I'd like one six-legged walking robot for our workshop's open days and the evening class on programming gaits. We'll build one a year at most, so don't plan a production line. It has to walk and turn on the spot on a smooth, dry indoor floor, at 60 mm/s or better. It should step over a 5 mm cable, and lift both front legs to wave at people without tipping over. Students must be able to put each foot where they want it: forwards, sideways and up. Commands come by Bluetooth.

Please use the battery packs we already have: three-cell lithium polymer, 11.1 V, 2200 mAh, 108 x 34 x 21 mm, with an XT30 plug and a four-way balance plug. I want an hour and a half of walking from one charge, and the pack should stay in the robot while it charges. The packs have no protection of their own, so the robot must shut itself down before they fall to 3 V a cell.

Keep it under 750 g so a child can pick it up. Switched off, it has to fit in our shelf boxes, which are 320 x 280 x 100 mm inside. Motors will die in the class, so every one of them must come out with hand tools and go back in without cutting glue. How it's built, what from and by whom is up to you.

---

**1. What a step asks of a joint**

Three feet must always stand while three move. In that stance one side of the body rests on a single middle foot, which carries half the weight: 0.75 kg × 9.81 / 2 = 3.7 N at the mass limit. This load sizes the robot.

Placing a foot forwards, sideways and up takes three axes a leg, so eighteen motors. Two axes would save six, but a planted foot then cannot follow a straight line. Over a 16 mm half stride at 47 mm reach it would scrub by √(47² + 16²) − 47 = 2.6 mm.

Eighteen standard 40 g servos would weigh 720 g, nearly the whole allowance. I take 9 g micro servos, 162 g in all, with 0.157 N m stall and 0.10 N m working torque. The legs must suit them.

**2. Short legs, drawn in**

- Swing to lift axis is 27 mm: body lobe 9, gap 3, hip web 3, gap 3, thigh end 9.
- The thigh is 40.5 mm between axes. Two servo cases lie end to end with 7.3 mm between them, for a 3 mm cross piece and its nuts.
- Knee to toe is 61 mm.

A sprawled stance looks steadier, but at 80 mm reach the foot is 53 mm from the lift axis: 3.7 × 0.053 = 0.20 N m, above stall. So the middle feet stand at 47 mm and the end feet at 55 mm from their swing axes.

| Axis | Worst load at 750 g | Working torque |
|---|---|---|
| Lift, middle leg | 3.7 N × 22.6 mm = 0.084 N m | 0.10 |
| Lift, end leg, turning | 1.9 N × 35 mm = 0.07 N m | 0.10 |
| Knee, middle leg | 3.7 N × 16 mm = 0.06 N m | 0.10 |
| Swing, floor friction 0.4 | 3.7 × 0.4 × 50 mm = 0.074 N m | 0.10 |

Friction that pushes a planted foot outwards can add 3.7 × 0.4 × 40.5 mm = 0.06 N m to the lift figure, and friction inwards 3.7 × 0.4 × 59 mm = 0.09 N m to the knee's. Either sum passes the working torque but not stall. So every move of the gait ends with the planted toes at the same distances from each other. In between they can still scrub; how warm the servos get is to be tested, and finer moves are the cure.

**3. A servo shut between two plates**

Screwing the servos down by their ears fails in the thigh: only 2.1 mm is free between case and cross piece, and an ear needs nearly 5. I cut the ears off. The case's bottom stands in a seat 1.0 mm deep in one plate, and its gear bosses pass through a keyhole in the other. The seat takes the reaction along the case: 0.157 N m / 22.5 mm = 7 N. There is 0.5 mm of headroom, and a squeezed sponge cushion keeps the case down. No glue holds it.

A fork reaches round both plates. On one side the servo's horn lies in a pocket 1.5 mm deep. On the other the fork turns on a brass bush in line with the shaft, so the plastic output bearing does not carry the leg alone. The pivot screw's head and nut both bear on brass, and the board is not squeezed.

The two thigh servos point opposite ways. Each thigh plate then has one seat and one keyhole, and all twelve are the same.

**4. Routed fibreboard**

The frame is 78 flat pieces of 16 shapes in 3 mm MDF. Laser cutting gives the outlines but no pockets of controlled depth. Printing would do both, but slowly for this many flat pieces. Plywood this thin has few plies, and a 1.5 mm pocket would end within one; MDF has no plies. It hates water, but the floor is dry.

Most pieces join by 3 mm tabs and M3 screws into nuts held in T-slots. At stall, a hip horn's tip presses on its pocket with 0.157 / 0.0085 = 18 N, about 3 MPa over 4 × 1.5 mm, which MDF bears.

**5. The body: leads inside, pack on top**

Two decks, 108 × 148 mm over the lobes and 22 mm apart, hold the six hip servos. The pack alone would fit between them, but the board and eighteen leads need that space, and every pack change would open the body. It lies on top, on foam, under a cage of one long and two cross ribs. Once the switch is peeled off the pack's side, four screws from below release the cage.

The board is 47 × 158 mm and sticks out at the rear, where all servo plugs are in reach. Two combs keep the leads above it. A slack bend before the first comb gives the length that the moving joints draw.

**6. Supply**

Three 5 V, 5 A converters feed six servos each. If all eighteen stall at 0.7 A, that is 63 W. Through converters of 90% efficiency, and with 0.1 A for the logic, a low pack then gives about 7.2 A. The main fuse and switch are 10 A. A cut-off drops the logic supply, and with it the converters, below 9.9 V, an average of 3.3 V a cell. An Arduino Nano makes the pulses, and a Bluetooth module takes the commands.

**7. Standing up and lying down**

The servos have no brake, so without power the robot lies down. It rests on the tips of its six swing pivots, whose screws are 12 mm long and reach 2.9 mm past their nuts. To rise, it draws its legs in while lying, plants the four end feet and lifts: 7.4 / 4 × 28 mm = 0.05 N m each. For the wave, the middle feet first step 15 mm forward.

**Making**

- MDF plates: routed with 3 mm and 1 mm cutters; inside corners get 0.6 mm radius reliefs so that square tabs seat. Countersinks on the second face are done on a drill press.
- 12 hip and 6 knee bushes: turned from C360 brass and tapped M3.
- Board: two-layer FR4, 2 oz copper, etched and soldered.
- Bought: servos, horns, 86 countersunk screws, 80 nuts, cushions, foam, switch, fuses, connectors and the board's electronic components, which are not drawn.

**Assembly and service**

1. Fit bushes, pivot screws and lower hip cheeks to the bottom plate.
2. Screw in the board with its mains tied down; add posts, combs and hip servos.
3. Build each leg round its servos and lower it onto its cheek. Horns go on with the servo held at mid travel.
4. Lay the leads in the combs, plug them in and close the top plate.
5. Fit the upper hip cheeks with their horns.
6. Add foam, pack, cage, switch, fuse and plugs.

Three screws free a leg, but its leads stay caught in the combs until the top plate is off.

**Check against the brief**

- Speed 60 mm/s: 16 mm each 0.2 s gives 80 mm/s before slip. To be tested, since the toes are bare MDF.
- 5 mm cable: the feet rise 10 mm at mid-step and the body clears 15 mm. In the first and last quarter of a step the toe is under 5 mm and can catch the cable, so the gait must lift and lower it upright; to be written and tested. The middle knee folds to 144.7° of its 145°, so a higher step needs another stance.
- Turning and waving: to be tested, the wave once its centre of mass is shown to lie behind the middle feet.
- Foot placement on three axes: met for a raised foot. A middle foot that carries half the weight can stand only 7 mm further out before its lift servo passes 0.10 N m; whether that is enough for the class has yet to be asked. The joint ranges overlap the neighbouring legs and the floor, so student programs can make legs collide until the Nano refuses such targets, a check not yet written.
- Run time 1.5 h: 24.4 Wh / (12 W / 0.9 + 1.1 W for the logic) = 1.7 h, less the charge left at cut-off, is about 1.5 h. No reserve; to be tested, and if it falls short the gait must draw less.
- Your packs: met, 108 × 34 × 21 mm in a space of 113 × 36.7 × 21 mm over the squeezed foam, with an XT30 to match.
- Charging in place: met; both plugs lie beside the pack.
- Above 3 V a cell: not met. The cut-off sees only the whole pack, at 3.3 V a cell on average, so a weak cell can be lower, and a small standby draw goes on until the switch is off. A pack drained like that can catch fire on the charger. Before release the cut-off must watch every cell and take the whole robot, itself included, off the pack before one falls to 3 V; this is to be tried with a weak cell, which will end the walk sooner, and with the robot left switched on. Still to be worked out are its circuit, with a transistor in the main supply that carries the 7.2 A and stays off once it has tripped, and a lead from the board to the pack's balance plug, which now hangs free and must still come out for the charger. The model has none of this yet.
- Bluetooth: open; the module is not in the model yet, and is to be chosen, placed on the board and tested.
- Mass 750 g: 625 g planned, about 660 g by adding up the parts drawn, to which the board's components still come; to be weighed.
- Box: met, 284 × 243 × 79 mm in 320 × 280 × 100 mm, with the legs in their rest pose, which only gear friction holds.
- Motors replaceable without cutting glue: met, but slow. Every change means taking the top plate off. A new servo also needs its ears cut off and its lead cut to length, or lengthened by a soldered splice for the front and middle knees.
- Still open: it cannot rise from a sprawl, so its program must always draw the legs in first. Its steel screw tips may mark a soft floor; they need soft caps, which the model lacks.

design.py (build123d, millimetres) builds the pieces and their assembly, and ends with product, the parts list, where each made piece names the folder of its shop programs. Its other words: bodies: what moves as one, the first standing still; joins: how the copies of a body hold; joints: a tree, each at 0 in the pose drawn; stops: copies that meet at the end of a range; cables: drawn only; order: each copy with the way it comes from, and how far; show: about six seconds of the product at work; yearly: how many are made in a year; spec: the ratings, loads, sizes and flows of such a product; drives: what moves each axis; balances: it walks, flies, swims or balances. Part 1 of 2:

FILE: design.py
"""Six-legged walker of routed fibreboard: 18 micro servos, tabs and M3 screws in T-slots."""

import math
from collections import defaultdict

from build123d import *


# Sheet and its joints
SHEET = 3
PLAY = 0.2  # of a tab in its mortise
CASE_PLAY = 0.3  # of a servo in its seat and keyhole, for cases that are up to 0.2 over
HORN_PLAY = 0.1  # of a horn in its pocket
TAB = 3
LEAD_IN = 0.3
GRIP = 0.04  # interference of splines, plugs and the nuts in their slots
CORNER_R = 0.6  # inside corners and their reliefs, for a 1 mm router cutter
M3, M3_HOLE, M2, M2_HOLE = 3, 3.2, 2, 2.2
HEAD_D, HEAD_RIM = 5.6, 0.35  # DIN 965 M3
FRAME_SCREW_L, LONG_SCREW_L = 10, 12
NUT_FLATS, NUT_H = 5.5, 2.4  # ISO 4032 M3
NUT_SEAT, NUT_SLOT_H, SCREW_SLOT_L = 2.5, 3, 7.5

# Servo of the 9 g class, with its mounting flanges cut off
SERVO_L, SERVO_W, SERVO_H = 22.5, 12, 22.5
SHAFT_FROM_END, SERVO_R = 5.9, 0.8
BOSS_D, IDLER_BOSS_D, IDLER_AT, BOSS_H = 11.8, 5.5, 5.9, 4
SPLINE_D, SPLINE_ROOT_D, SPLINE_TEETH, SPLINE_H = 4.8, 4.4, 20, 3.2  # micro servo spline
STUB_Z, STUB_H, STUB_L = 16, 2.5, 0.3
RATED, STALL, SPEED = 0.1, 0.157, 500  # N m and degrees a second, at 4.8 V
SEAMS_Z, LEAD_Z = (4.5, 16), 4.5
SPLINE_TOP = SERVO_H + BOSS_H + SPLINE_H
HORN_HUB_D, HORN_ROOT_D, HORN_TIP_D, HORN_T, HORN_SOCKET = 7, 5.5, 4, 1.5, 2.8
KNEE_HORN_L, HIP_HORN_L = 15.5, 8.5  # to the centre of the tip; the hip horns are cut short
HORN_SCREW_L, HORN_TAP = 8, 6.5

# One joint, along the servo's shaft from the bottom of its case
SPACER_H = 22
SEAT = 1  # the case's bottom is let into its plate, whose walls take the reaction torque
PLATE_IN = SEAT + SPACER_H  # the plate with the keyhole, 0.5 over the case
CUSHION_L, CUSHION_W, CUSHION_T, CUSHION_AT = 8, 5, 2, 13  # sponge rubber, squeezed by 30%, keeps the case down in its seat
RECESS_L, RECESS_W, RECESS_R, RECESS = 11, 5.5, 1.6, 0.9  # the cushion's
HORN_GAP = 4
HIP_FLANGE_T, KNEE_FLANGE_T = 2, 0.5  # the fork turns on a brass bush, whose flange stands between it and the plate
FLANGE_D, FLANGE_RIM, THRUST_D = 11.5, 0.5, 7
SPIGOT_HOLE, SPIGOT_SHORT = 9, 0.2  # the bush's knurled spigot goes through the seat's floor, and is set in epoxy
BUSH_HOLE, BUSH_PLAY, BUSH_END_PLAY, BUSH_EDGE = 5, 0.1, 0.2, 0.3
BUSH_D, BUSH_L = BUSH_HOLE - BUSH_PLAY, SHEET + BUSH_END_PLAY
SPIGOT_D, SPIGOT_L = SPIGOT_HOLE - BUSH_PLAY, SHEET - SEAT - SPIGOT_SHORT
HEAD_SUNK = 0.5  # under the servo, the pivot's head is seated in the bush, which is tapped M3
BUSH_SINK_D = HEAD_D + 2 * (HEAD_RIM + HEAD_SUNK - SPIGOT_SHORT)
FORK_OUT = PLATE_IN + SHEET + HORN_GAP + SHEET
HORN_TOP = FORK_OUT - SHEET + HORN_T

# Leg
COXA, FEMUR, TIBIA = 27, 40.5, 61
LOBE_R = 9
HIP_W = FORK_OUT - SEAT + SHEET + HIP_FLANGE_T + SHEET
HIP_IN = HIP_W - 2 * SHEET
HIP_MIDDLE = FORK_OUT - HIP_W / 2
WEB_AT, WEB_TABS = COXA / 2, 16
WEB_BAR, WEB_RIM, WEB_LOBE_AT, WEB_LOBE_R = 4, 3, 12, 5.5
LEG_TABS = 11
ARM_END_AT, ARM_END_R, FOOT_SCREW_AT = 38, 4.5, 33
FOOT_W = SPACER_H + 2 * SHEET + HORN_GAP + KNEE_FLANGE_T
FOOT_FROM, FOOT_SHOULDER, TOE_R = 25.5, 41.5, 2
FOOT_SPINE, FOOT_BAR, FOOT_WINDOW_L, FOOT_LOBE_R = 3.5, 3.5, 8.5, 6.5

# Body
HIP_Z = 25.5  # at rest, with the tips of the six swing pivots on the floor
BODY_W, BODY_L = 72, 138
END_HIP_X, END_HIP_Y, MID_HIP_X, END_LOBE_ANGLE, WAIST_R = 40, 65, 45, 45, 7
POST_W, POST_TABS, POST_INSET, SIDE_POST_Y = 18, 12, 4, 31
POST_BAR, POST_RIM, POST_WINDOW_H = 4, 4, 7
STRAP_SLOT_Y, STRAP_SLOT_L = 52, 33
DECK_BOTTOM = HIP_Z - HIP_MIDDLE + SEAT  # upper face of the bottom plate
DECK_TOP = DECK_BOTTOM + SPACER_H + SHEET  # upper face of the top plate
COMB_Y, COMB_W, COMB_LEG, COMB_BAR = (-25, 48.5), 59, 5.5, 6  # two bridges over the board carry the leads
NOTCH, NOTCH_PITCH = 3.6, 7.5  # each is filled by one leg's three leads, and shut by the top plate
COMB_TAB_X = (COMB_W - COMB_LEG) / 2

# Battery and its cage
PACK_L, PACK_W, PACK_H, PACK_R, WRAP_T, PACK_CAP_L, CELLS = 108, 34, 21, 8, 0.5, 10, 3
BOOT_L, BOOT_W, BOOT_H, BOOT_Y = 7, 2.2, 8, 44  # tape over the place where the mains leave the pack
PAD_L, PAD_W, PAD_T, PAD_FITTED = 80, 30, 5, 3.5  # soft foam under the pack: it holds one that is 1 thinner, and gives way to one that swells by 2
PACK_X, PACK_Y = -1, -1  # to one side, for the main leads pass beside it
CAGE_H, CAGE_R, CAGE_INNER_R = 30.5, 8, 3
CAGE_OPEN = PAD_FITTED + PACK_H
LONG_RIB_CLEAR = 0.5  # over the pack, so that only the cross ribs take the pad's push
LONG_RIB_L, LONG_RIB_LEG = 124, 5.5
CROSS_RIB_Y, CROSS_RIB_W, CROSS_RIB_OPEN = 9, 54, 41
CROSS_FOOT_H, CROSS_WAIST_Z, CROSS_FOOT_R = 8, 13, 7
CROSS_SCREW_X, CROSS_TAB_X, DRIVER_HOLE_D = 27, 33, 6
HALVING_Z = (CAGE_OPEN + CAGE_H) / 2
STOP_X, STOP_LEAD_IN = PACK_X + PACK_W / 2 + PLAY, 1  # one foot of each cross rib reaches in to the pack, and keeps it off the mains
LONG_TAB_Y = (LONG_RIB_L - LONG_RIB_LEG) / 2
SWITCH_L, SWITCH_W, SWITCH_H, SWITCH_SCREWS, SWITCH_THROW = 25, 11, 15, 20, 4
FACE_T, FACE_EDGE, FACE_BOW = 1, 3.5, 1  # the switch's face plate, and its bowed edge
RIVET_D, RIVET_PITCH, RIVET_Z = 1.6, 9, -4
SLIDER_L, SLIDER_W, SLIDER_H, SLIDER_DEPTH = 5, 4, 4, 3
SWITCH_AT = (PACK_X + (PACK_W + SWITCH_W) / 2, -42.5, DECK_TOP + 21)  # on the pack's side

# Controller board
PCB_W, PCB_NEAR, PCB_FAR, PCB_T, PCB_R = 47, -61, 97, 1.6, 2  # between the plates
PCB_SPACER_D, PCB_SPACER_H, PILOT_D, PILOT_H, PILOT_HOLE = 6, 3, 4.2, 1.4, 4.4  # M3 solder spacer
PCB_HOLES = [(x, y) for y in (-31, 20, 64) for x in (-18, 18)]
PCB_Z = DECK_BOTTOM + PCB_SPACER_H
PCB_TOP = PCB_Z + PCB_T
PITCH, CHANNELS, HEADER_Y = 2.54, 18, 91  # 0.1 inch servo header: signal, plus, minus
PIN, PIN_HOLE, PIN_L, PIN_TAIL, HEADER_H = 0.64, 1, 6, 3, 2.5
PLUG_L, PLUG_W, PLUG_H = 7.8, 2.5, 14
JACK_X, JACK_L, JACK_W, JACK_H, JACK_AXIS = 17, 14.4, 9, 11, 6.5  # DC jack 5.5 x 2.1, pattern PJ-102AH
JACK_PINS, JACK_HOLE = ((0, 13.7), (0, 7.7), (4.7, 10.7)), 1.6  # centre pin, sleeve and the switching lug, from the mouth
BARREL_D, BARREL_BORE, BARREL_L, HANDLE_D, HANDLE_L = 5.5, 2.1, 9.5, 10, 18
XT_W, XT_H, XT_L, XT_PITCH, XT_PLUG_L = 10.2, 5.2, 9, 5, 7  # XT30
INLET_Y, INLET_MOUTH, INLET_HOLE = -24.5, 13.1, 1.9  # XT30PW-M on the board, from its two solder pins
INLET_LUGS, LUG_HOLE = ((-5.5, -10), (5.5, -10)), 1
MAIN_D = 2.2  # 18 AWG silicone wire
TIE_Y, TIE_W, TIE_T, TIE_HEAD, TIE_HOLE, TIE_PITCH = -52.5, 2.5, 1, 4, 3.2, 6.2  # a cable tie holds the mains down on the board
XT_AT = (-24.7, 28, DECK_TOP + XT_H / 2)  # the pack's XT30 pair and the main fuse lie along its far flank
FUSE_AT = (-23, 51, DECK_TOP)
HOLDER_L, HOLDER_W, HOLDER_H, FUSE_SUNK = 18, 7, 12, 3.5
FUSE_L, FUSE_W, FUSE_H, BLADE_W, BLADE_T, BLADE_L = 10.9, 3.8, 8.8, 2.8, 0.8, 7.5  # mini blade fuse, ISO 8820-3 type F
BALANCE_L, BALANCE_W, BALANCE_H, BALANCE_PITCH = 8, 12.3, 4.5, 2.5  # JST XH, four ways
BALANCE_AT = (-35, 32, DECK_TOP + 14)

# Legs: hip's place, way of its lobe, middle of its swing, and the pose (swing, lift, shin's slope; None: the toe is on the floor)
LEGS = {
    "front right": (END_HIP_X, -END_HIP_Y, -END_LOBE_ANGLE, -25, -25, 54, None),
    "middle right": (MID_HIP_X, 0, 0, 0, 2, 86, 11),
    "rear right": (END_HIP_X, END_HIP_Y, END_LOBE_ANGLE, 25, 32, 30, None),
    "front left": (-END_HIP_X, -END_HIP_Y, 180 + END_LOBE_ANGLE, 205, 205, 87, 1),
    "middle left": (-MID_HIP_X, 0, 180, 180, 184.5, 30.5, None),
    "rear left": (-END_HIP_X, END_HIP_Y, 180 - END_LOBE_ANGLE, 155, 160, 58.5, None),
}
SWING_RANGE, LIFT_RANGE, KNEE_RANGE = (-45, 45), (-72, 88), (-145, 15)  # from the middle of the swing, level and straight
# A horn goes on with a servo tester holding the shaft at 1500 us, and its link at the middle of its range. The nearest tooth is 9 degrees off at most,
# which is trimmed out: the servo's 180 degrees leave 10 at each end.
# The ranges overlap the neighbours' room and the floor; the gait keeps the legs apart.

POSTS = [Location((x * (BODY_W / 2 - POST_INSET), y * SIDE_POST_Y), 90 * x) for x in (1, -1) for y in (-1, 1)]
POSTS.append(Location((0, POST_INSET - BODY_L / 2)))
LOBES = [Location((x, y), way) for x, y, way, *_ in LEGS.values()]
HIP_SERVOS = [lobe * Rot(0, 0, 180) for lobe in LOBES]
RIB_SCREWS = [(x * CROSS_SCREW_X, y * CROSS_RIB_Y) for y in (-1, 1) for x in (-1, 1)]
RIB_TABS = [(x * CROSS_TAB_X, y * CROSS_RIB_Y) for y in (-1, 1) for x in (-1, 1)]
COMB_TABS = [(x * COMB_TAB_X, y) for y in COMB_Y for x in (-1, 1)]
RELIEF = CORNER_R / math.sqrt(2)
FROM_BELOW = (Align.CENTER, Align.CENTER, Align.MIN)
FROM_ABOVE = (Align.CENTER, Align.CENTER, Align.MAX)
UPWARD, DOWNWARD, RIGHTWARD = (Align.CENTER, Align.MIN), (Align.CENTER, Align.MAX), (Align.MIN, Align.CENTER)
TURNED = Rot(180, 0, 0)


# Sketches that several plates share

def mortise(length=TAB + PLAY, width=SHEET + PLAY):
    """A square hole with a cutter relief in each corner."""
    with BuildSketch() as hole:
        Rectangle(length, width)
        with GridLocations(length - 2 * RELIEF, width - 2 * RELIEF, 2, 2):
            Circle(CORNER_R)
    return hole.sketch


def tab():
    """Stands on an edge along x and points to +y, with a lead-in."""
    with BuildSketch() as tongue:
        Rectangle(TAB, SHEET, align=UPWARD)
        chamfer(tongue.vertices().group_by(Axis.Y)[-1], LEAD_IN)
    return tongue.sketch


def tab_reliefs():
    with BuildSketch() as roots:
        with Locations((-TAB / 2 - RELIEF, RELIEF), (TAB / 2 + RELIEF, RELIEF)):
            Circle(CORNER_R)
    return roots.sketch


def t_slot():
    """For an M3 screw and its nut, which is pushed in and stays; from an edge along x into -y."""
    width = NUT_FLATS - GRIP
    with BuildSketch() as slot:
        Rectangle(M3_HOLE, SCREW_SLOT_L, align=DOWNWARD)
        with Locations((0, -NUT_SEAT)):
            Rectangle(width, NUT_SLOT_H, align=DOWNWARD)
        fillet(slot.vertices().group_by(Axis.Y)[0] + slot.vertices().group_by(Axis.Y)[1].filter_by(lambda v: abs(v.X) > M3_HOLE / 2 + PLAY), CORNER_R)
        with Locations((0, -NUT_SEAT - CORNER_R)):
            SlotCenterToCenter(width, 2 * CORNER_R)
    return slot.sketch


def jointed(blank, edges, pitch):
    """The blank with two tabs and a T-slot on each of these edges (their +y points outward)."""
    with BuildSketch() as plate:
        add(blank)
        with Locations(*edges):
            with GridLocations(pitch, 0, 2, 1):
                add(tab())
                add(tab_reliefs(), mode=Mode.SUBTRACT)
            add(t_slot(), mode=Mode.SUBTRACT)
    return plate.sketch


def case_outline(play=CASE_PLAY):
    """The servo's case round its shaft; it reaches to +x."""
    with BuildSketch() as case:
        with Locations((SERVO_L / 2 - SHAFT_FROM_END, 0)):
            RectangleRounded(SERVO_L + play, SERVO_W + play, SERVO_R)
    return case.sketch


def keyhole(play=CASE_PLAY):
    """The outline of the servo's two gear bosses."""
    with BuildSketch() as bosses:
        Circle((BOSS_D + play) / 2)
        with Locations((IDLER_AT, 0)):
            Circle((IDLER_BOSS_D + play) / 2)
    return bosses.sketch


def taper(root_r, length, tip_r):
    """Two circles along x and the tangents between them."""
    lean = math.degrees(math.asin((root_r - tip_r) / length))
    root, tip = Vector(0, root_r).rotate(Axis.Z, -lean), Vector(length, 0) + Vector(0, tip_r).rotate(Axis.Z, -lean)
    with BuildSketch() as arm:
        with BuildLine():
            ThreePointArc((root.X, -root.Y), (-root_r, 0), root)
            Line(root, tip)
            ThreePointArc(tip, (length + tip_r, 0), (tip.X, -tip.Y))
            Line((tip.X, -tip.Y), (root.X, -root.Y))
        make_face()
    return arm.sketch


def horn_outline(length, play=0):
    with BuildSketch() as horn:
        add(taper((HORN_ROOT_D + play) / 2, length, (HORN_TIP_D + play) / 2))
        Circle((HORN_HUB_D + play) / 2)
    return horn.sketch


def spline_outline(less=0):
    corners = [Vector(((SPLINE_ROOT_D if k % 2 else SPLINE_D) - less) / 2, 0).rotate(Axis.Z, 180 * k / SPLINE_TEETH) for k in range(2 * SPLINE_TEETH)]
    with BuildSketch() as teeth:
        Polygon(*corners, align=None)
    return teeth.sketch


def cross_recess(span):
    with BuildSketch() as cross:
        Rectangle(span, span / 4)
        Rectangle(span / 4, span)
    return cross.sketch


def servo_seats(plate, places):
    """The plate with a seat for a servo at each place, and the hole for the pivot's bush in the seat's floor."""
    with BuildPart() as seated:
        add(plate)
        with BuildSketch(Plane.XY.offset(SHEET)):
            with Locations(*places):
                add(case_outline())
        extrude(amount=-SEAT, mode=Mode.SUBTRACT)
        chamfer([e for place in places for e in rim(seated.part, place.position.X, place.position.Y, SERVO_W / 2)], LEAD_IN)
        with Locations(*places):
            Hole(SPIGOT_HOLE / 2)
    return seated.part


def servo_keyholes(plate, places):
    """The plate with a keyhole for a servo's bosses at each place, and the cushion's recess beside it."""
    with BuildPart() as pierced:
        add(plate)
        with BuildSketch():
            with Locations(*places):
                add(keyhole())
        extrude(amount=SHEET, mode=Mode.SUBTRACT)
        chamfer([e for place in places for e in rim(pierced.part, place.position.X, place.position.Y, BOSS_D / 2)], LEAD_IN)
        with BuildSketch(Plane.XY.offset(SHEET)):
            with Locations(*[place * Pos(CUSHION_AT, 0) for place in places]):
                RectangleRounded(RECESS_W, RECESS_L, RECESS_R)
        extrude(amount=-RECESS, mode=Mode.SUBTRACT)
    return pierced.part


def rim(part, x, y, radius):
    """The edges of the opening round (x, y) in the plate's upper face."""
    face = part.faces().sort_by(Axis.Z)[-1]
    return [e for w in face.inner_wires() if w.distance_to((x, y, SHEET)) < radius + PLAY for e in w.edges()]


# Hip. Plates lie on z = 0 with their outer face; the servo's side is up.

def cheek_outline(upright):
    """The bell that all four cheeks share. They interlock at the corners: a finger on the upright ones, a notch in the level ones."""
    half, back = HIP_W / 2, COXA - LOBE_R
    with BuildSketch() as cheek:
        with BuildLine():
            ThreePointArc((0, -LOBE_R), (-LOBE_R, 0), (0, LOBE_R))
            RadiusArc((0, LOBE_R), (LOBE_R, 2 * LOBE_R), -LOBE_R)
            Polyline((LOBE_R, 2 * LOBE_R), (LOBE_R, half), (back, half), (back, -half), (LOBE_R, -half), (LOBE_R, -2 * LOBE_R))
            RadiusArc((LOBE_R, -2 * LOBE_R), (0, -LOBE_R), -LOBE_R)
        make_face()
        if upright:
            Rectangle(2 * COXA, HIP_IN, mode=Mode.INTERSECT)
            with Locations(Location((WEB_AT, HIP_IN / 2)), Location((WEB_AT, -HIP_IN / 2), 180)):
                add(tab())
                add(tab_reliefs(), mode=Mode.SUBTRACT)
        else:
            with Locations((WEB_AT, half), (WEB_AT, -half)):
                add(mortise(width=2 * SHEET), mode=Mode.SUBTRACT)
        with Locations((WEB_AT, WEB_TABS / 2), (WEB_AT, -WEB_TABS / 2)):
            add(mortise(), mode=Mode.SUBTRACT)
    return cheek.sketch


def fork_plate(outline, screw_at, horn_length=None):
    """One side of a fork: with a pocket for the servo's horn, or else with a plain hole for the pivot's bush."""
    with BuildPart() as plate:
        extrude(outline, SHEET, dir=(0, 0, 1))
        if horn_length:
            extrude(Plane.XY.offset(SHEET) * horn_outline(horn_length, HORN_PLAY), HORN_T, dir=(0, 0, -1), mode=Mode.SUBTRACT)
            chamfer(rim(plate.part, 0, 0, HORN_HUB_D / 2), LEAD_IN)
        Hole((M2_HOLE if horn_length else BUSH_HOLE) / 2)
        with Locations(Pos(screw_at, 0) * TURNED):
            CounterSinkHole(M3_HOLE / 2, HEAD_D / 2, counter_sink_angle=90)
    return plate.part


def make_hip_top_cheek():
    return fork_plate(cheek_outline(upright=False), WEB_AT, HIP_HORN_L)


def make_hip_bottom_cheek():
    return fork_plate(cheek_outline(upright=False), WEB_AT)


def make_hip_horn_cheek():
    return fork_plate(cheek_outline(upright=True), WEB_AT, HIP_HORN_L)


def make_hip_pivot_cheek():
    return fork_plate(cheek_outline(upright=True), WEB_AT)


def make_hip_web():
    """The square in the middle of the hip; of its four windows, a lower one passes the leads."""
    with BuildSketch() as windows:
        Rectangle(HIP_IN - 2 * WEB_RIM, HIP_IN - 2 * WEB_RIM)
        with PolarLocations(0, 2, angular_range=180):
            Rectangle(HIP_IN, WEB_BAR, mode=Mode.SUBTRACT)
        with PolarLocations(WEB_LOBE_AT, 4):
            Circle(WEB_LOBE_R, mode=Mode.SUBTRACT)
        fillet(windows.vertices(), CORNER_R)
    with BuildSketch() as blank:
        Rectangle(HIP_IN, HIP_IN)
        add(windows.sketch, mode=Mode.SUBTRACT)
    with BuildPart() as web:
        extrude(jointed(blank.sketch, [Rot(0, 0, 90 * k) * Pos(0, HIP_IN / 2) for k in range(4)], WEB_TABS), SHEET, dir=(0, 0, 1))
    return web.part


# Thigh

def make_thigh_plate():
    """One servo's bosses sit in the keyhole, the other's bottom in the seat."""
    with BuildPart() as plate:
        with BuildSketch():
            with Locations((FEMUR / 2, 0)):
                SlotCenterToCenter(FEMUR, 2 * LOBE_R)
                with GridLocations(0, LEG_TABS, 1, 2):
                    add(mortise(), mode=Mode.SUBTRACT)
        extrude(amount=SHEET)
        with Locations(Pos(FEMUR / 2, 0) * TURNED):
            CounterSinkHole(M3_HOLE / 2, HEAD_D / 2, counter_sink_angle=90)
    return servo_seats(servo_keyholes(plate.part, [Location()]), [Location((FEMUR, 0), 180)])


def spacer(width, pitch):
    """Keeps two plates apart, with the servos shut in between them."""
    with BuildSketch() as blank:
        Rectangle(width, SPACER_H)
    with BuildPart() as plate:
        extrude(jointed(blank.sketch, [Rot(0, 0, a) * Pos(0, SPACER_H / 2) for a in (0, 180)], pitch), SHEET, dir=(0, 0, 1))
    return plate.part


def make_thigh_cross_piece():
    return spacer(2 * LOBE_R, LEG_TABS)


# Shin

def arm_outline():
    with BuildSketch() as arm:
        add(taper(LOBE_R, ARM_END_AT, ARM_END_R))
        with Locations((FOOT_SCREW_AT, 0)):
            with GridLocations(LEG_TABS, 0, 2, 1):
                add(mortise(), mode=Mode.SUBTRACT)
    return arm.sketch


def make_shin_horn_arm():
    return fork_plate(arm_outline(), FOOT_SCREW_AT, KNEE_HORN_L)


def make_shin_pivot_arm():
    return fork_plate(arm_outline(), FOOT_SCREW_AT)


def make_foot():
    """A lattice arrowhead; x runs from the knee to the toe."""
    half, toe = FOOT_W / 2, TIBIA - TOE_R
    slant = math.atan2(half, toe - FOOT_SHOULDER) - math.asin(TOE_R / math.hypot(half, toe - FOOT_SHOULDER))
    point = toe + TOE_R / math.sin(slant)
    inner_point, base = point - FOOT_BAR / math.sin(slant), FOOT_SCREW_AT + FOOT_WINDOW_L / 2 + FOOT_BAR
    with BuildSketch() as windows:
        with Locations((FOOT_SCREW_AT, 0)):
            Rectangle(FOOT_WINDOW_L, FOOT_W - 2 * NUT_SEAT - NUT_H)
            with GridLocations(0, FOOT_W - 2 * NUT_SEAT - NUT_H, 1, 2):
                Circle(FOOT_LOBE_R, mode=Mode.SUBTRACT)
        spread = (inner_point - base) * math.tan(slant)
        Polygon((base, -spread), (inner_point, 0), (base, spread), align=None)
        Rectangle(TIBIA, FOOT_SPINE, align=RIGHTWARD, mode=Mode.SUBTRACT)
        fillet(windows.vertices(), CORNER_R)
    with BuildSketch() as blank:
        Polygon((FOOT_FROM, -half), (FOOT_SHOULDER, -half), (point, 0), (FOOT_SHOULDER, half), (FOOT_FROM, half), align=None)
        fillet(blank.vertices().sort_by(Axis.X)[-1], TOE_R)
        add(windows.sketch, mode=Mode.SUBTRACT)
    with BuildPart() as foot:
        extrude(jointed(blank.sketch, [Location((FOOT_SCREW_AT, half)), Location((FOOT_SCREW_AT, -half), 180)], LEG_TABS), SHEET, dir=(0, 0, 1))
    return foot.part


# Pivots

def bush(flange_t):
    """Its flange lies on the plate at z = 0. The screw's head bears on its spigot and the nut on its journal, so that neither presses on the board."""
    end = flange_t + BUSH_L
    with BuildPart() as sleeve:
        Cylinder(SPIGOT_D / 2, SPIGOT_L, align=FROM_ABOVE)
        Cylinder(FLANGE_D / 2, FLANGE_RIM, align=FROM_BELOW)
        Cylinder(THRUST_D / 2, flange_t, align=FROM_BELOW)
        Cylinder(BUSH_D / 2, end, align=FROM_BELOW)
        ends = sleeve.edges().filter_by(GeomType.CIRCLE).sort_by(Axis.Z)
        chamfer([ends[0], ends[-1]], BUSH_EDGE)
        with Locations(Pos(0, 0, -SPIGOT_L) * TURNED):
            CounterSinkHole(M3 / 2, BUSH_SINK_D / 2, counter_sink_angle=90)
    return sleeve.part


def make_hip_bush():
    return bush(HIP_FLANGE_T)


def make_knee_bush():
    return bush(KNEE_FLANGE_T)


# Body

def body_outline():
    with BuildSketch() as deck:
        Rectangle(BODY_W, BODY_L)
        with Locations(*LOBES):
            with Locations((-LOBE_R, 0)):
                SlotCenterToCenter(2 * LOBE_R, 2 * LOBE_R)
        fillet(deck.vertices().filter_by(lambda v: abs(abs(v.X) - BODY_W / 2) < PLAY and abs(v.Y) < END_HIP_Y - LOBE_R), WAIST_R)
        fillet(deck.vertices().filter_by(lambda v: abs(abs(v.Y) - BODY_L / 2) < PLAY and abs(v.X) < BODY_W / 2), WAIST_R)
        with Locations(*POSTS):
            with GridLocations(POST_TABS, 0, 2, 1):
                add(mortise(), mode=Mode.SUBTRACT)
    return deck.sketch


def make_top_plate():
    with BuildPart() as plate:
        with BuildSketch():
            add(body_outline())
            with Locations(*RIB_TABS, (0, -LONG_TAB_Y), (0, LONG_TAB_Y)):
                add(mortise(), mode=Mode.SUBTRACT)
            with GridLocations(0, 2 * STRAP_SLOT_Y, 1, 2):
                RectangleRounded(STRAP_SLOT_L, SHEET, CORNER_R, mode=Mode.SUBTRACT)
        extrude(amount=SHEET)
        with Locations(*[post * TURNED for post in POSTS], *[Pos(x, y, SHEET) for x, y in RIB_SCREWS]):
            CounterSinkHole(M3_HOLE / 2, HEAD_D / 2, counter_sink_angle=90)
    return servo_keyholes(plate.part, HIP_SERVOS)


def make_bottom_plate():
    with BuildPart() as plate:
        with BuildSketch():
            add(body_outline())
            with Locations(*COMB_TABS):
                add(mortise(), mode=Mode.SUBTRACT)
        extrude(amount=SHEET)
        with Locations(*[post * TURNED for post in POSTS], *[Pos(x, y) * TURNED for x, y in PCB_HOLES]):
            CounterSinkHole(M3_HOLE / 2, HEAD_D / 2, counter_sink_angle=90)
        with Locations(*RIB_SCREWS):  # the driver's way to the cage's screws
            Hole(DRIVER_HOLE_D / 2)
    return servo_seats(plate.part, HIP_SERVOS)


def make_body_post():
    """Two three-cornered windows stand between its T-slots."""
    side = POST_W / 2 - POST_RIM
    with BuildPart() as post:
        add(spacer(POST_W, POST_TABS))
        with BuildSketch() as windows:
            with PolarLocations(0, 2):
                Polygon((POST_BAR / 2, 0), (side, -POST_WINDOW_H / 2), (side, POST_WINDOW_H / 2), align=None)
            fillet(windows.vertices(), CORNER_R)
        extrude(amount=SHEET, mode=Mode.SUBTRACT)
    return post.part


def make_lead_comb():
    """Stands over the board, shut in between the plates."""
    with BuildPart() as comb:
        with BuildSketch():
            Rectangle(COMB_W, SPACER_H, align=UPWARD)
            RectangleRounded(COMB_W - 2 * COMB_LEG, 2 * (SPACER_H - COMB_BAR), CORNER_R, mode=Mode.SUBTRACT)
            with Locations((0, SPACER_H)):
                with GridLocations(NOTCH_PITCH, 0, len(LEGS), 1):
                    RectangleRounded(NOTCH, 2 * NOTCH, CORNER_R, mode=Mode.SUBTRACT)
            with Locations(Location((-COMB_TAB_X, 0), 180), Location((COMB_TAB_X, 0), 180)):
                add(tab())
                add(tab_reliefs(), mode=Mode.SUBTRACT)
        extrude(amount=SHEET)
    return comb.part


def make_long_rib():
    """Arches over the battery from end to end. It is halved under the cross ribs, whose screws hold it down; its tabs take the pack's push."""
    with BuildPart() as rib:
        with BuildSketch() as arch:
            Rectangle(LONG_RIB_L, CAGE_H, align=UPWARD)
            fillet(arch.vertices().group_by(Axis.Y)[-1], CAGE_R)
            RectangleRounded(LONG_RIB_L - 2 * LONG_RIB_LEG, 2 * (CAGE_OPEN + LONG_RIB_CLEAR), CAGE_INNER_R, mode=Mode.SUBTRACT)
            with Locations((-CROSS_RIB_Y, CAGE_H), (CROSS_RIB_Y, CAGE_H)):
                add(mortise(width=2 * (CAGE_H - HALVING_Z)), mode=Mode.SUBTRACT)
            with Locations(Location((-LONG_TAB_Y, 0), 180), Location((LONG_TAB_Y, 0), 180)):
                add(tab())
                add(tab_reliefs(), mode=Mode.SUBTRACT)
        extrude(amount=SHEET)
    return rib.part


def make_cross_rib():
    """Holds the battery on its pad by a screw in each flared foot. The mains pass over the foot that stops the pack."""
    half = CROSS_RIB_OPEN / 2
    with BuildSketch() as opening:
        Polygon((-half, 0), (STOP_X + STOP_LEAD_IN, 0), (STOP_X, STOP_LEAD_IN), (STOP_X, CROSS_FOOT_H), (half, CROSS_FOOT_H), (half, CAGE_OPEN), (-half, CAGE_OPEN), align=None)
        fillet(opening.vertices().filter_by(lambda v: abs(v.X) > half - PLAY and v.Y > PLAY), CAGE_INNER_R)
    with BuildPart() as rib:
        with BuildSketch() as arch:
            side = [(BODY_W / 2, 0), (BODY_W / 2, CROSS_FOOT_H), (CROSS_RIB_W / 2, CROSS_WAIST_Z), (CROSS_RIB_W / 2, CAGE_H)]
            Polygon(*side, *[(-x, z) for x, z in reversed(side)], align=None)
            fillet(arch.vertices().filter_by(lambda v: PLAY < v.Y < CAGE_H - PLAY), CROSS_FOOT_R)
            fillet(arch.vertices().group_by(Axis.Y)[-1], CAGE_R)
            add(opening.sketch, mode=Mode.SUBTRACT)
            with Locations((0, CAGE_OPEN)):
                add(mortise(width=2 * (HALVING_Z - CAGE_OPEN)), mode=Mode.SUBTRACT)
            with Locations(Location((-CROSS_SCREW_X, 0), 180), Location((CROSS_SCREW_X, 0), 180)):
                add(t_slot(), mode=Mode.SUBTRACT)
            with Locations(Location((-CROSS_TAB_X, 0), 180), Location((CROSS_TAB_X, 0), 180)):
                add(tab())
                add(tab_reliefs(), mode=Mode.SUBTRACT)
        extrude(amount=SHEET)
    return rib.part


def make_controller_board():
    with BuildPart() as board:
        with BuildSketch():
            with Locations((0, PCB_NEAR)):
                RectangleRounded(PCB_W, PCB_FAR - PCB_NEAR, PCB_R, align=UPWARD)
        extrude(amount=PCB_T)
        with Locations(*PCB_HOLES):
            Hole(PILOT_HOLE / 2)
        with Locations((0, HEADER_Y)):
            with GridLocations(PITCH, PITCH, CHANNELS, 3):
                Hole(PIN_HOLE / 2)
        with Locations(*[(JACK_X + x, PCB_NEAR + y) for x, y in JACK_PINS]):
            Hole(JACK_HOLE / 2)
        with Locations((0, INLET_Y)):
            with GridLocations(XT_PITCH, 0, 2, 1):
                Hole(INLET_HOLE / 2)
            with Locations(*INLET_LUGS):
                Hole(LUG_HOLE / 2)
        with Locations((0, TIE_Y)):
            with GridLocations(TIE_PITCH, 0, 2, 1):
                Hole(TIE_HOLE / 2)
    return board.part


# Bought parts

def make_servo_case():
    """The shaft stands at the origin; the case reaches to +x."""
    middle = SERVO_L / 2 - SHAFT_FROM_END
    with BuildPart() as case:
        extrude(case_outline(play=0), SERVO_H, dir=(0, 0, 1))
        extrude(Plane.XY.offset(SERVO_H) * keyhole(play=0), BOSS_H, dir=(0, 0, 1))
        chamfer(case.faces().sort_by(Axis.Z)[-1].edges(), LEAD_IN)
        with BuildSketch(*[Plane.XY.offset(z) for z in SEAMS_Z]):  # seams of the three case shells
            with Locations((middle, 0)):
                Rectangle(SERVO_L + 1, SERVO_W + 1)
                RectangleRounded(SERVO_L - 0.4, SERVO_W - 0.4, 0.6, mode=Mode.SUBTRACT)
        extrude(amount=-0.3, mode=Mode.SUBTRACT)
        with Locations((middle, 0, STUB_Z)):  # what is left of the flanges
            Box(SERVO_L + 2 * STUB_L, SERVO_W - 2, STUB_H, align=FROM_BELOW)
        with Locations((-SHAFT_FROM_END, 0, LEAD_Z)):  # the lead's outlet
            Box(1, 4.2, 4.2, mode=Mode.SUBTRACT)
        with Locations((middle, 0, 0)):  # the case screws' recesses
            with GridLocations(SERVO_L - 3.6, SERVO_W - 3.6, 2, 2):
                Cylinder(1.1, 0.6, align=FROM_BELOW, mode=Mode.SUBTRACT)
        with Locations((0, 0, SERVO_H + BOSS_H)):
            Hole(SPLINE_D / 2 + 0.05, BOSS_H + 0.5)
        with Locations((0, 0, SERVO_H - 0.5)):  # room of the output gear
            Cylinder(4.75, 2.6, align=FROM_BELOW, mode=Mode.SUBTRACT)
    return case.part


def make_servo_output():
    with BuildPart() as shaft:
        with Locations((0, 0, SERVO_H - 0.45)):
            Cylinder(4.6, 2.5, align=FROM_BELOW)
            Cylinder(SPLINE_D / 2, BOSS_H + 0.65, align=FROM_BELOW)
        extrude(Plane.XY.offset(SPLINE_TOP) * spline_outline(), SPLINE_H, dir=(0, 0, -1))
        with Locations((0, 0, SPLINE_TOP)):
            Cylinder(M2 / 2, HORN_TAP, align=FROM_ABOVE, mode=Mode.SUBTRACT)
    return shaft.part


def make_servo_cushion():
    with BuildPart() as cushion:
        Box(CUSHION_W, CUSHION_L, CUSHION_T, align=FROM_BELOW)
    return cushion.part


def horn(length):
    """A one-armed servo horn, at its height on the servo."""
    foot = SPLINE_TOP - HORN_SOCKET
    with BuildPart() as arm:
        extrude(Plane.XY.offset(HORN_TOP) * horn_outline(length), HORN_T, dir=(0, 0, -1))
        with Locations((0, 0, foot)):
            Cylinder(HORN_HUB_D / 2, HORN_TOP - foot, align=FROM_BELOW)
        extrude(Plane.XY.offset(foot) * spline_outline(less=GRIP), HORN_SOCKET, dir=(0, 0, 1), mode=Mode.SUBTRACT)
        Hole(M2_HOLE / 2, 2 * HORN_TOP)
        with Locations(*[(length - 2 * k, 0) for k in range(int(length - HORN_HUB_D / 2) // 2)]):
            Hole(0.5, 2 * HORN_TOP)
    return arm.part


def make_hip_horn():
    return horn(HIP_HORN_L)


def make_knee_horn():
    return horn(KNEE_HORN_L)


def countersunk_screw(length):
    """DIN 965 M3 with a cross recess; the top of its head is at the origin."""
    r, cone = M3 / 2, HEAD_RIM + (HEAD_D - M3) / 2
    with BuildPart() as screw:
        with BuildSketch(Plane.XZ):
            Polygon((0, 0), (0, -length), (r - LEAD_IN, -length), (r, LEAD_IN - length), (r, -cone), (HEAD_D / 2, -HEAD_RIM), (HEAD_D / 2, 0), align=None)
        revolve(axis=Axis.Z)
        loft([cross_recess(3.2), Plane.XY.offset(-1.6) * cross_recess(1.4)], mode=Mode.SUBTRACT)
    return screw.part


def make_frame_screw():
    return countersunk_screw(FRAME_SCREW_L)


def make_long_screw():
    return countersunk_screw(LONG_SCREW_L)


def pan_screw(length, flange_d=None):
    """M2 with a cross recess; it bears on z = 0."""
    with BuildPart() as screw:
        Cylinder(1.8 if flange_d else 2, 1.6, align=FROM_BELOW)
        fillet(screw.edges().sort_by(Axis.Z)[-1], 0.8)
        if flange_d:
            Cylinder(flange_d / 2, 0.5, align=FROM_BELOW)
        Cylinder(M2 / 2, length, align=FROM_ABOVE)
        loft([Plane.XY.offset(1.6) * cross_recess(2), Plane.XY.offset(0.5) * cross_recess(0.9)], mode=Mode.SUBTRACT)
    return screw.part


def make_horn_screw():
    return pan_screw(HORN_SCREW_L, flange_d=5.2)


def make_switch_screw():
    return pan_screw(4)


def make_nut():
    """M3, its flats toward y."""
    r, corner = NUT_FLATS / 2, NUT_FLATS / math.sqrt(3)
    drop = (corner + PLAY - r) * math.tan(math.radians(30))
    with BuildPart() as nut:
        with BuildSketch(Plane.XZ):
            Polygon((0, 0), (r, 0), (corner + PLAY, drop), (corner + PLAY, NUT_H - drop), (r, NUT_H), (0, NUT_H), align=None)
        revolve(axis=Axis.Z)
        with BuildSketch():
            RegularPolygon(corner, 6)
        extrude(amount=NUT_H, mode=Mode.INTERSECT)
        Hole(M3 / 2)
    return nut.part


def make_board_spacer():
    """Tapped M3 right through; its pilot is soldered into the board."""
    with BuildPart() as standoff:
        Cylinder(PCB_SPACER_D / 2, PCB_SPACER_H, align=FROM_BELOW)
        Cylinder(PILOT_D / 2, PCB_SPACER_H + PILOT_H, align=FROM_BELOW)
        Hole(M3 / 2)
    return standoff.part


def make_battery_pad():
    with BuildPart() as pad:
        Box(PAD_W, PAD_L, PAD_T, align=FROM_BELOW)
    return pad.part


def make_battery():
    with BuildPart() as cells:
        with BuildSketch(Plane.YZ):
            RectangleRounded(PACK_L - 2 * WRAP_T, PACK_H - 2 * WRAP_T, PACK_R - WRAP_T)
        extrude(amount=PACK_W / 2, both=True)
        fillet(cells.edges().group_by(Axis.X)[0] + cells.edges().group_by(Axis.X)[-1], 1.5)
        with Locations((0, PACK_L / 2 - PACK_CAP_L, 0)):  # seam of the cap over the cells' tabs, on each flank
            with GridLocations(PACK_W, 0, 2, 1):
                Box(0.6, 0.6, PACK_H, mode=Mode.SUBTRACT)
        with BuildSketch(Plane.XZ.offset(PACK_CAP_L - PACK_L / 2)):  # seams between the cells
            with GridLocations(PACK_W, (PACK_H - 2 * WRAP_T) / CELLS, 2, CELLS - 1):
                Rectangle(0.6, 0.6)
        extrude(amount=PACK_L, mode=Mode.SUBTRACT)
    return cells.part


def make_battery_wrap():
    """The pack's guard: a band of stiff film round its length."""
    with BuildPart() as band:
        with BuildSketch(Plane.YZ):
            RectangleRounded(PACK_L, PACK_H, PACK_R)
            RectangleRounded(PACK_L - 2 * WRAP_T, PACK_H - 2 * WRAP_T, PACK_R - WRAP_T, mode=Mode.SUBTRACT)
        extrude(amount=PACK_W / 2 - 0.5, both=True)
        with BuildSketch(Plane.XZ.offset(-BOOT_Y)):
            flank, top = -PACK_W / 2, PACK_H / 2
            Polygon((flank + 1, top), (flank, top), (flank - BOOT_W, top - BOOT_W), (flank - BOOT_W, top - BOOT_H), (flank, top - BOOT_H),
                    (flank, top - WRAP_T), (flank + 1, top - WRAP_T), align=None)
        extrude(amount=BOOT_L / 2, both=True)
    return band.part


def make_switch_body():
    """Two-pole slide switch of a receiver harness; its face is at z = 0."""
    back, end = -SWITCH_W / 2, SWITCH_L / 2 - LEAD_IN
    with BuildPart() as case:
        with BuildSketch(Plane.XY.offset(-FACE_T)):
            RectangleRounded(SWITCH_W, SWITCH_L, 1)
        extrude(amount=FACE_T - SWITCH_H)
        with BuildSketch():  # the face plate
            with BuildLine():
                Polyline((FACE_EDGE, end), (back + LEAD_IN, end), (back + LEAD_IN, -end), (FACE_EDGE, -end))
                ThreePointArc((FACE_EDGE, -end), (FACE_EDGE + FACE_BOW, 0), (FACE_EDGE, end))
            make_face()
        extrude(amount=-FACE_T)
        with BuildSketch(Plane.YZ.offset(SWITCH_W / 2)):  # rivets in the flank
            with Locations((0, RIVET_Z)):
                with GridLocations(RIVET_PITCH, 0, 2, 1):
                    Circle(RIVET_D / 2)
        extrude(amount=0.4)
        Box(SLIDER_W + PLAY, SLIDER_L + SWITCH_THROW, SLIDER_DEPTH, align=FROM_ABOVE, mode=Mode.SUBTRACT)
        with Locations((0, 0, -SLIDER_DEPTH)):
            Box(SLIDER_W + 2 + PLAY, SLIDER_L + SWITCH_THROW, 1.1, align=FROM_BELOW, mode=Mode.SUBTRACT)
        with GridLocations(0, SWITCH_SCREWS, 1, 2):
            Hole(M2 / 2, 5.5)
    return case.part


def make_switch_slider():
    with BuildPart() as slider:
        with Locations((0, 0, -SLIDER_DEPTH)):
            Box(SLIDER_W, SLIDER_L, SLIDER_DEPTH + SLIDER_H, align=FROM_BELOW)
            Box(SLIDER_W + 2, SLIDER_L, 1, align=FROM_BELOW)
        with Locations((0, 0, SLIDER_H)):
            with GridLocations(0, 1.2, 1, 3):
                Box(SLIDER_W, 0.5, 0.6, mode=Mode.SUBTRACT)
    return slider.part


def make_servo_header():
    with BuildPart() as header:
        Box(CHANNELS * PITCH, 3 * PITCH, HEADER_H, align=FROM_BELOW)
        with Locations((0, 0, -PIN_TAIL)):
            with GridLocations(PITCH, PITCH, CHANNELS, 3):
                Box(PIN, PIN, PIN_TAIL + HEADER_H + PIN_L, align=FROM_BELOW)
    return header.part


def make_servo_plug():
    """JR plug. The open header does not key it, but plus is in the middle, so a plug turned round does no harm."""
    with BuildPart() as plug:
        Box(PLUG_W, PLUG_L, PLUG_H, align=FROM_BELOW)
        chamfer(plug.edges().filter_by(Axis.Z).group_by(Axis.X)[-1], 0.6)
        with GridLocations(0, PITCH, 1, 3):
            Box(PIN - GRIP, PIN - GRIP, PIN_L + 0.5, align=FROM_BELOW, mode=Mode.SUBTRACT)
    return plug.part


def make_logic_jack():
    """Its mouth is at y = 0 and looks to -y."""
    with BuildPart() as jack:
        Box(JACK_W, JACK_L, JACK_H, align=(Align.CENTER, Align.MIN, Align.MIN))
        with BuildSketch(Plane.XZ):
            with Locations((0, JACK_AXIS)):
                Circle((BARREL_D - GRIP) / 2)
                Circle(BARREL_BORE / 2, mode=Mode.SUBTRACT)
        extrude(amount=-BARREL_L, mode=Mode.SUBTRACT)
        with Locations(*JACK_PINS):
            Cylinder((JACK_HOLE - PLAY) / 2, PIN_TAIL, align=FROM_ABOVE)
        with Locations(JACK_PINS[-1]):  # the switching lug comes down the flank
            Box(JACK_HOLE - PLAY, JACK_HOLE - PLAY, JACK_AXIS, align=FROM_BELOW)
    return jack.part


def make_logic_plug():
    """Barrel plug 5.5 x 2.1 along z, with a stepped grip."""
    r = HANDLE_D / 2
    with BuildPart() as plug:
        with BuildSketch(Plane.XZ):
            Polygon((0, 0), (BARREL_BORE / 2, 0), (BARREL_BORE / 2, -BARREL_L), (BARREL_D / 2, -BARREL_L), (BARREL_D / 2, 0), (r, 0), (r, 9), (r - 0.6, 9),
                    (r - 0.6, 12), (r - 1.1, 12), (r - 1.1, 13), (r - 0.6, 13), (r - 0.6, HANDLE_L - 0.6), (r - 1.2, HANDLE_L), (0, HANDLE_L), align=None)
            with Locations((r, 3), (r, 5)):  # grooves round its collar
                Rectangle(0.6, 0.6, mode=Mode.SUBTRACT)
        revolve(axis=Axis.Z)
    return plug.part


def xt_outline(wall=0):
    """XT30: two bevelled corners on the minus side key it."""
    with BuildSketch() as shell:
        Rectangle(XT_W - 2 * wall, XT_H - 2 * wall)
        chamfer(shell.vertices().group_by(Axis.X)[0], 1)
    return shell.sketch


def make_power_socket():
    with BuildPart() as socket:
        extrude(xt_outline(), XT_L, dir=(0, 0, -1))
        extrude(xt_outline(wall=0.6 + GRIP / 2), XT_L - 2, dir=(0, 0, -1), mode=Mode.SUBTRACT)
    return socket.part


def make_power_plug():
    with BuildPart() as plug:
        extrude(xt_outline(), XT_PLUG_L, dir=(0, 0, 1))
        extrude(xt_outline(wall=0.6), XT_L - 2, dir=(0, 0, -1))
    return plug.part


def make_power_inlet():
    """An XT30 socket that lies on the board; its mouth looks to -y."""
    with BuildPart() as inlet:
        with Locations(Pos(0, -INLET_MOUTH, XT_H / 2) * Rot(90, 0, 0)):
            add(make_power_socket())
        with GridLocations(XT_PITCH, 0, 2, 1):
            with Locations((0, 0, -PIN_TAIL)):
                Cylinder((INLET_HOLE - PLAY) / 2, PIN_TAIL + XT_H / 2, align=FROM_BELOW)
            with Locations((0, INLET_HOLE / 2, XT_H / 2)):
                Box(INLET_HOLE, INLET_MOUTH - XT_L + INLET_HOLE, INLET_HOLE, align=(Align.CENTER, Align.MAX, Align.CENTER))
        with Locations(*INLET_LUGS):
            Cylinder((LUG_HOLE - PLAY) / 2, PIN_TAIL, align=FROM_ABOVE)
            Box(LUG_HOLE, 2 * LUG_HOLE, XT_H / 2, align=FROM_BELOW)
    return inlet.part


def make_cable_tie():
    """Drawn tight round the two mains and the board, whose top is at z = 0; its tail is cut off."""
    with BuildPart() as tie:
        with BuildSketch(Plane.XZ):
            with Locations((0, (MAIN_D - PCB_T) / 2)):
                RectangleRounded(2 * (MAIN_D + TIE_T), MAIN_D + PCB_T + 2 * TIE_T, CORNER_R + TIE_T)
                RectangleRounded(2 * MAIN_D, MAIN_D + PCB_T, CORNER_R, mode=Mode.SUBTRACT)
        extrude(amount=TIE_W / 2, both=True)
        with Locations((MAIN_D + (TIE_T + TIE_HEAD) / 2, 0, 0)):
            Box(TIE_HEAD, TIE_HEAD, TIE_HEAD, align=FROM_BELOW)
    return tie.part


def make_fuse_holder():
    """Its leads leave its ends; the fuse goes in from above."""
    with BuildPart() as holder:
        Box(HOLDER_W, HOLDER_L, HOLDER_H, align=FROM_BELOW)
        fillet(holder.edges().filter_by(Axis.Z), 1.5)
        with Locations((0, 0, HOLDER_H - FUSE_SUNK)):
            Box(FUSE_W + PLAY, FUSE_L + PLAY, FUSE_SUNK, align=FROM_BELOW, mode=Mode.SUBTRACT)
            with GridLocations(0, FUSE_L - BLADE_W, 1, 2):
                Box(BLADE_T - GRIP, BLADE_W + PLAY, BLADE_L + PLAY, align=FROM_ABOVE, mode=Mode.SUBTRACT)
    return holder.part


def make_main_fuse():
    with BuildPart() as fuse:
        Box(FUSE_W, FUSE_L, FUSE_H, align=FROM_BELOW)
        with GridLocations(0, FUSE_L - BLADE_W, 1, 2):
            Box(BLADE_T, BLADE_W, BLADE_L, align=FROM_ABOVE)
        with Locations((0, 0, FUSE_H - 2)):  # grooves for the puller
            with GridLocations(FUSE_W, 0, 2, 1):
                Box(1, FUSE_L, 1.5, mode=Mode.SUBTRACT)
    return fuse.part


def make_balance_plug():
    """Its wires enter at x = 0."""
    with BuildPart() as plug:
        Box(BALANCE_L, BALANCE_W, BALANCE_H, align=(Align.MIN, Align.CENTER, Align.CENTER))
        with Locations((1, 0, 0)):
            Box(2, BALANCE_W + 1.2, BALANCE_H)
        with Locations((BALANCE_L / 2, 0, BALANCE_H / 2)):
            with GridLocations(0, 3 * BALANCE_PITCH, 1, 2):
                Box(BALANCE_L - 2, 0.8, 1.4)
        with Locations((BALANCE_L, 0, 0)):
            with GridLocations(0, BALANCE_PITCH, 1, 4):
                Box(8, 1, 1, mode=Mode.SUBTRACT)
    return plug.part


# Where each copy stands, which body it moves with, and how it goes in

places, bodies, joins, joints, drives, cables = defaultdict(list), defaultdict(list), [], [], [], []


def copy(piece, body, place):
    places[piece].append(place)
    bodies[body].append(f"{piece}-{len(places[piece])}")
    return bodies[body][-1]


def point(frame, *local):
    return [round(v, 3) for v in (frame * Pos(*local)).position]


def way(frame, *local):
    return [round(v, 5) for v in ((frame * Pos(*local)).position - frame.position).normalized()]


def put(names, frame=Location(), side=(0, 0, 1), travel=40):
    return {"put": names if isinstance(names, list) else [names], "from": way(frame, *side), "travel": travel}

def fastening(body, plate, x=0, y=0, turn=0):
    """A screw through the plate and its nut in the T-slot behind; the nut comes in along x, turned by turn. Both get thread locker."""
    at = plate * Pos(x, y) * Rot(0, 0, turn)
    nut = copy("Nut", body, at * Pos(0, 0, SHEET + NUT_SEAT))
    screw = copy("Frame screw", body, at * Pos(0, 0, -HEAD_RIM) * TURNED)
    return put(nut, at, (-1, 0, 0), 6), put(screw, at, (0, 0, -1), 15)


def servo_joint(name, inner, outer, case, output, axis, limits, plates, fork, horn_piece, bush_piece, flange_t, screw_piece="Frame screw", case_moves=False):
    """A servo shut in between the plate with its seat and the plate with its keyhole, the fork's two sides, the horn and the pivot.
    case and output: frames on the shaft, at the bottom of the case. Servo and horn are not glued, and come out when the screws are undone."""
    fixed, moving = (outer, inner) if case_moves else (inner, outer)
    under = SEAT - SHEET
    horn_side, pivot_side = output * Pos(0, 0, FORK_OUT) * TURNED, output * Pos(0, 0, under - flange_t - SHEET)
    servo = [copy("Servo case", fixed, case), copy("Servo output", moving, output)]
    arm, driven, idle = copy(horn_piece, moving, output), copy(fork[0], moving, horn_side), copy(fork[1], moving, pivot_side)
    sleeve = copy(bush_piece, fixed, case * Pos(0, 0, under) * TURNED)
    cushion = copy("Servo cushion", fixed, case * Pos(CUSHION_AT, 0, PLATE_IN + RECESS) * TURNED)
    joins.append([servo[1], arm, "press"])  # a push fit on the spline, kept on by the horn screw
    joins.extend([[sleeve, plates[0], "glue"], [cushion, plates[1], "glue"]])  # the bush by epoxy, the cushion by its own film
    joints.append({"name": name, "type": "hinge", "on": inner, "moves": outer, "at": point(case, 0, 0, SERVO_H / 2), "axis": axis, "range": [round(v, 1) for v in limits]})
    drives.append({"joint": name, "by": servo, "rated": RATED, "peak": STALL, "speed": SPEED, "brake": False})
    return {
        "servo": servo,
        "cushion": put(cushion, case, (0, 0, -1), 15),
        "horn side": horn_side,
        "pivot side": pivot_side,
        "pivot": [  # the screw is locked in the bush for good, as a stud; the nut only keeps the fork on, and has a weak thread locker
            put(sleeve, case, (0, 0, -1), 15),
            put(copy(screw_piece, fixed, case * Pos(0, 0, -HEAD_SUNK)), case, travel=15),
            put(idle, case, (0, 0, -1)),
            put(copy("Nut", fixed, case * Pos(0, 0, under - flange_t - BUSH_L) * TURNED), case, (0, 0, -1), 15)],
        "horn": [put(arm, case, travel=15), put(driven, case), put(copy("Horn screw", moving, output * Pos(0, 0, FORK_OUT)), case, travel=15)],
    }


def pose(leg):
    """Swing, lift and knee as the leg stands."""
    *_, swing, lift, slope = LEGS[leg]
    if slope is None:
        knee_z = HIP_Z + FEMUR * math.sin(math.radians(lift))
        slope = math.degrees(math.atan2(SHEET / 2, TIBIA) - math.asin(knee_z / math.hypot(TIBIA, SHEET / 2)))
    return swing, lift, slope - lift


def frames(leg):
    """Lobe, hip, thigh and shin, each on its axis with x outward; and the sign of y on the side that faces the front."""
    x, y, lobe, *_ = LEGS[leg]
    swing, lift, knee = pose(leg)
    hip = Pos(x, y, HIP_Z) * Rot(0, 0, swing)
    thigh = hip * Pos(COXA, 0) * Rot(0, -lift, 0)
    return Pos(x, y, HIP_Z) * Rot(0, 0, lobe), hip, thigh, thigh * Pos(FEMUR, 0) * Rot(0, -knee, 0), 1 if x < 0 else -1


def build_leg(leg):
    """Places one leg, and gives its steps of assembly: its pivot, its hip servo, the leg itself, the cushion under the top plate and the cheek over it."""
    lobe, hip, thigh, shin, front = frames(leg)
    swing, lift, knee = pose(leg)
    hip_body, thigh_body, shin_body = (f"{leg} {link}" for link in ("hip", "thigh", "shin"))
    sunk, across, pitch_axis = Pos(0, 0, -HIP_MIDDLE), Rot(-90 * front, 0, 0), way(hip, 0, -1, 0)
    lift_case = thigh * across * sunk
    knee_case = lift_case * Pos(FEMUR, 0, PLATE_IN + SEAT) * Rot(0, 180, 0)
    knee_output = shin * across * sunk * Pos(0, 0, PLATE_IN + SEAT) * TURNED
    front_plate, rear_plate = (case * Pos(0, 0, PLATE_IN + SHEET) * TURNED for case in (lift_case, knee_case))
    rear_side, front_side = (copy("Thigh plate", thigh_body, plate) for plate in (rear_plate, front_plate))
    j1 = servo_joint(f"{leg} swing", "body", hip_body, lobe * sunk * Rot(0, 0, 180), hip * sunk, [0, 0, 1], [LEGS[leg][3] + v - swing for v in SWING_RANGE],
                     ("Bottom plate-1", "Top plate-1"), ("Hip top cheek", "Hip bottom cheek"), "Hip horn", "Hip bush", HIP_FLANGE_T, "Long screw")
    j2 = servo_joint(f"{leg} lift", hip_body, thigh_body, lift_case, hip * Pos(COXA, 0) * across * sunk * Rot(0, 0, 180), pitch_axis, [v - lift for v in LIFT_RANGE],
                     (rear_side, front_side), ("Hip horn cheek", "Hip pivot cheek"), "Hip horn", "Hip bush", HIP_FLANGE_T, case_moves=True)
    j3 = servo_joint(f"{leg} knee", thigh_body, shin_body, knee_case, knee_output, pitch_axis, [v - knee for v in KNEE_RANGE],
                     (front_side, rear_side), ("Shin horn arm", "Shin pivot arm"), "Knee horn", "Knee bush", KNEE_FLANGE_T)

    top, bottom, horn_side, pivot_side = (fastening(hip_body, j[side], WEB_AT, turn=turn) for j, turn in ((j1, 0), (j2, 180)) for side in ("horn side", "pivot side"))
    cross_front, cross_rear = (fastening(thigh_body, plate, FEMUR / 2) for plate in (front_plate, rear_plate))
    foot_horn, foot_pivot = (fastening(shin_body, j3[side], FOOT_SCREW_AT, turn=90) for side in ("horn side", "pivot side"))
    forward, back = (lift_case, (0, 0, 1)), (lift_case, (0, 0, -1))
    steps = [
        put(rear_side), j3["cushion"], *j2["pivot"],
        put(copy("Thigh cross piece", thigh_body, lift_case * Pos((FEMUR - SHEET) / 2, 0, SEAT + SPACER_H / 2) * Rot(0, 90, 90)), *forward),
        *cross_rear, cross_front[0], put(j2["servo"], *forward), put(j3["servo"], *forward),
        {"group": f"{leg} front side", "steps": [put(front_side), j2["cushion"], *j3["pivot"]]}, put(f"@{leg} front side", *forward), cross_front[1],
        put(copy("Foot", shin_body, knee_output * Pos(0, 0, FORK_OUT - SHEET - FOOT_W / 2) * Rot(90, 0, 0) * Pos(0, 0, -SHEET / 2)), *back),
        *foot_pivot, *j3["horn"], *foot_horn,
        put(copy("Hip web", hip_body, hip * Pos(WEB_AT - SHEET / 2, 0) * Rot(0, 90, 0)), *forward),
        *pivot_side, *j2["horn"], *horn_side, top[0], bottom[0],
    ]
    return j1["pivot"], [put(j1["servo"])], [{"group": f"{leg} leg", "steps": steps}, put(f"@{leg} leg", travel=90), bottom[1]], [j1["cushion"]], [*j1["horn"], top[1]]


bottom_plate, top_plate, board = Pos(0, 0, DECK_BOTTOM - SHEET), Pos(0, 0, DECK_TOP) * Rot(0, 180, 0), Pos(0, 0, PCB_Z)
order = [put(copy("Bottom plate", "body", bottom_plate))]
hip_pivots, hip_servos, whole_legs, hip_cushions, hip_tops = (sum(stage, []) for stage in zip(*map(build_leg, LEGS)))
order += hip_pivots

# The board, with its sockets and spacers soldered on and the mains plugged in and tied, goes in first and is screwed from below
header, jack, inlet = Pos(0, HEADER_Y, PCB_TOP), Pos(JACK_X, PCB_NEAR, PCB_TOP), Pos(0, INLET_Y, PCB_TOP)
barrel, feed = jack * Pos(0, 0, JACK_AXIS) * Rot(90, 0, 0), inlet * Pos(0, -INLET_MOUTH, XT_H / 2) * Rot(90, 0, 0)
pcb = copy("Controller board", "body", board)
sockets = [copy("Servo header", "body", header), copy("Logic jack", "body", jack), copy("Power inlet", "body", inlet)]
standoffs = [copy("Board spacer", "body", Pos(x, y, DECK_BOTTOM)) for x, y in PCB_HOLES]
feed_plug, tie = copy("Power plug", "body", feed), copy("Cable tie", "body", Pos(0, TIE_Y, PCB_TOP))
joins += [[pcb, part, "solder"] for part in sockets + standoffs] + [[feed_plug, "Power inlet-1", "press"], [tie, pcb, "tie"]]
order += [{"group": "controller", "steps": [put(pcb), put(standoffs, side=(0, 0, -1)), put(sockets), put(feed_plug, feed, travel=10), {"put": [tie], "in_place": "tied"}]},
          put("@controller"),
          put([copy("Frame screw", "body", bottom_plate * Pos(x, y, -HEAD_RIM) * TURNED) for x, y in PCB_HOLES], side=(0, 0, -1))]

# Posts, combs, hip servos and legs
post_tops = []
for post in POSTS:
    order.append(put(copy("Body post", "body", post * Pos(0, SHEET / 2, DECK_BOTTOM + SPACER_H / 2) * Rot(90, 0, 0))))
    x, y, turn = post.position.X, post.position.Y, post.orientation.Z + 90
    order += fastening("body", bottom_plate, x, y, turn)
    post_tops += fastening("body", top_plate, -x, y, 180 - turn)
order += [put([copy("Lead comb", "body", Pos(0, y + SHEET / 2, DECK_BOTTOM) * Rot(90, 0, 0)) for y in COMB_Y]), *hip_servos, *whole_legs]

# The leads are laid into the combs and plugged in while the body is open; then the top plate and the cheeks over it.
channel_x = [(k - (CHANNELS - 1) / 2) * PITCH for k in range(CHANNELS)]
for x in channel_x:
    plug = copy("Servo plug", "body", header * Pos(x, 0, HEADER_H))
    joins.append([plug, "Servo header-1", "press"])
    order.append(put(plug))
order += [{"group": "lid", "steps": [put(copy("Top plate", "body", top_plate)), *hip_cushions]}, put("@lid"), *post_tops, *hip_tops]

# Battery, cage and switch. The pack is charged where it lies, through its XT30 and its balance plug.
# To change it, the switch is peeled off and the cage's four screws are undone: the cage lifts off as one, and the pack with its leads after it.
pack, switch = Pos(PACK_X, PACK_Y, DECK_TOP + PAD_FITTED + PACK_H / 2), Pos(SWITCH_AT)
long_rib = copy("Long rib", "body", Pos(-SHEET / 2, 0, DECK_TOP) * Rot(90, 90, 0))
cross_ribs = [copy("Cross rib", "body", Pos(0, y + SHEET / 2, DECK_TOP) * Rot(90, 0, 0)) for y in (-CROSS_RIB_Y, CROSS_RIB_Y)]
rib_nuts, rib_screws = zip(*[fastening("body", Pos(0, 0, DECK_TOP - SHEET), x, y, 90) for x, y in RIB_SCREWS])
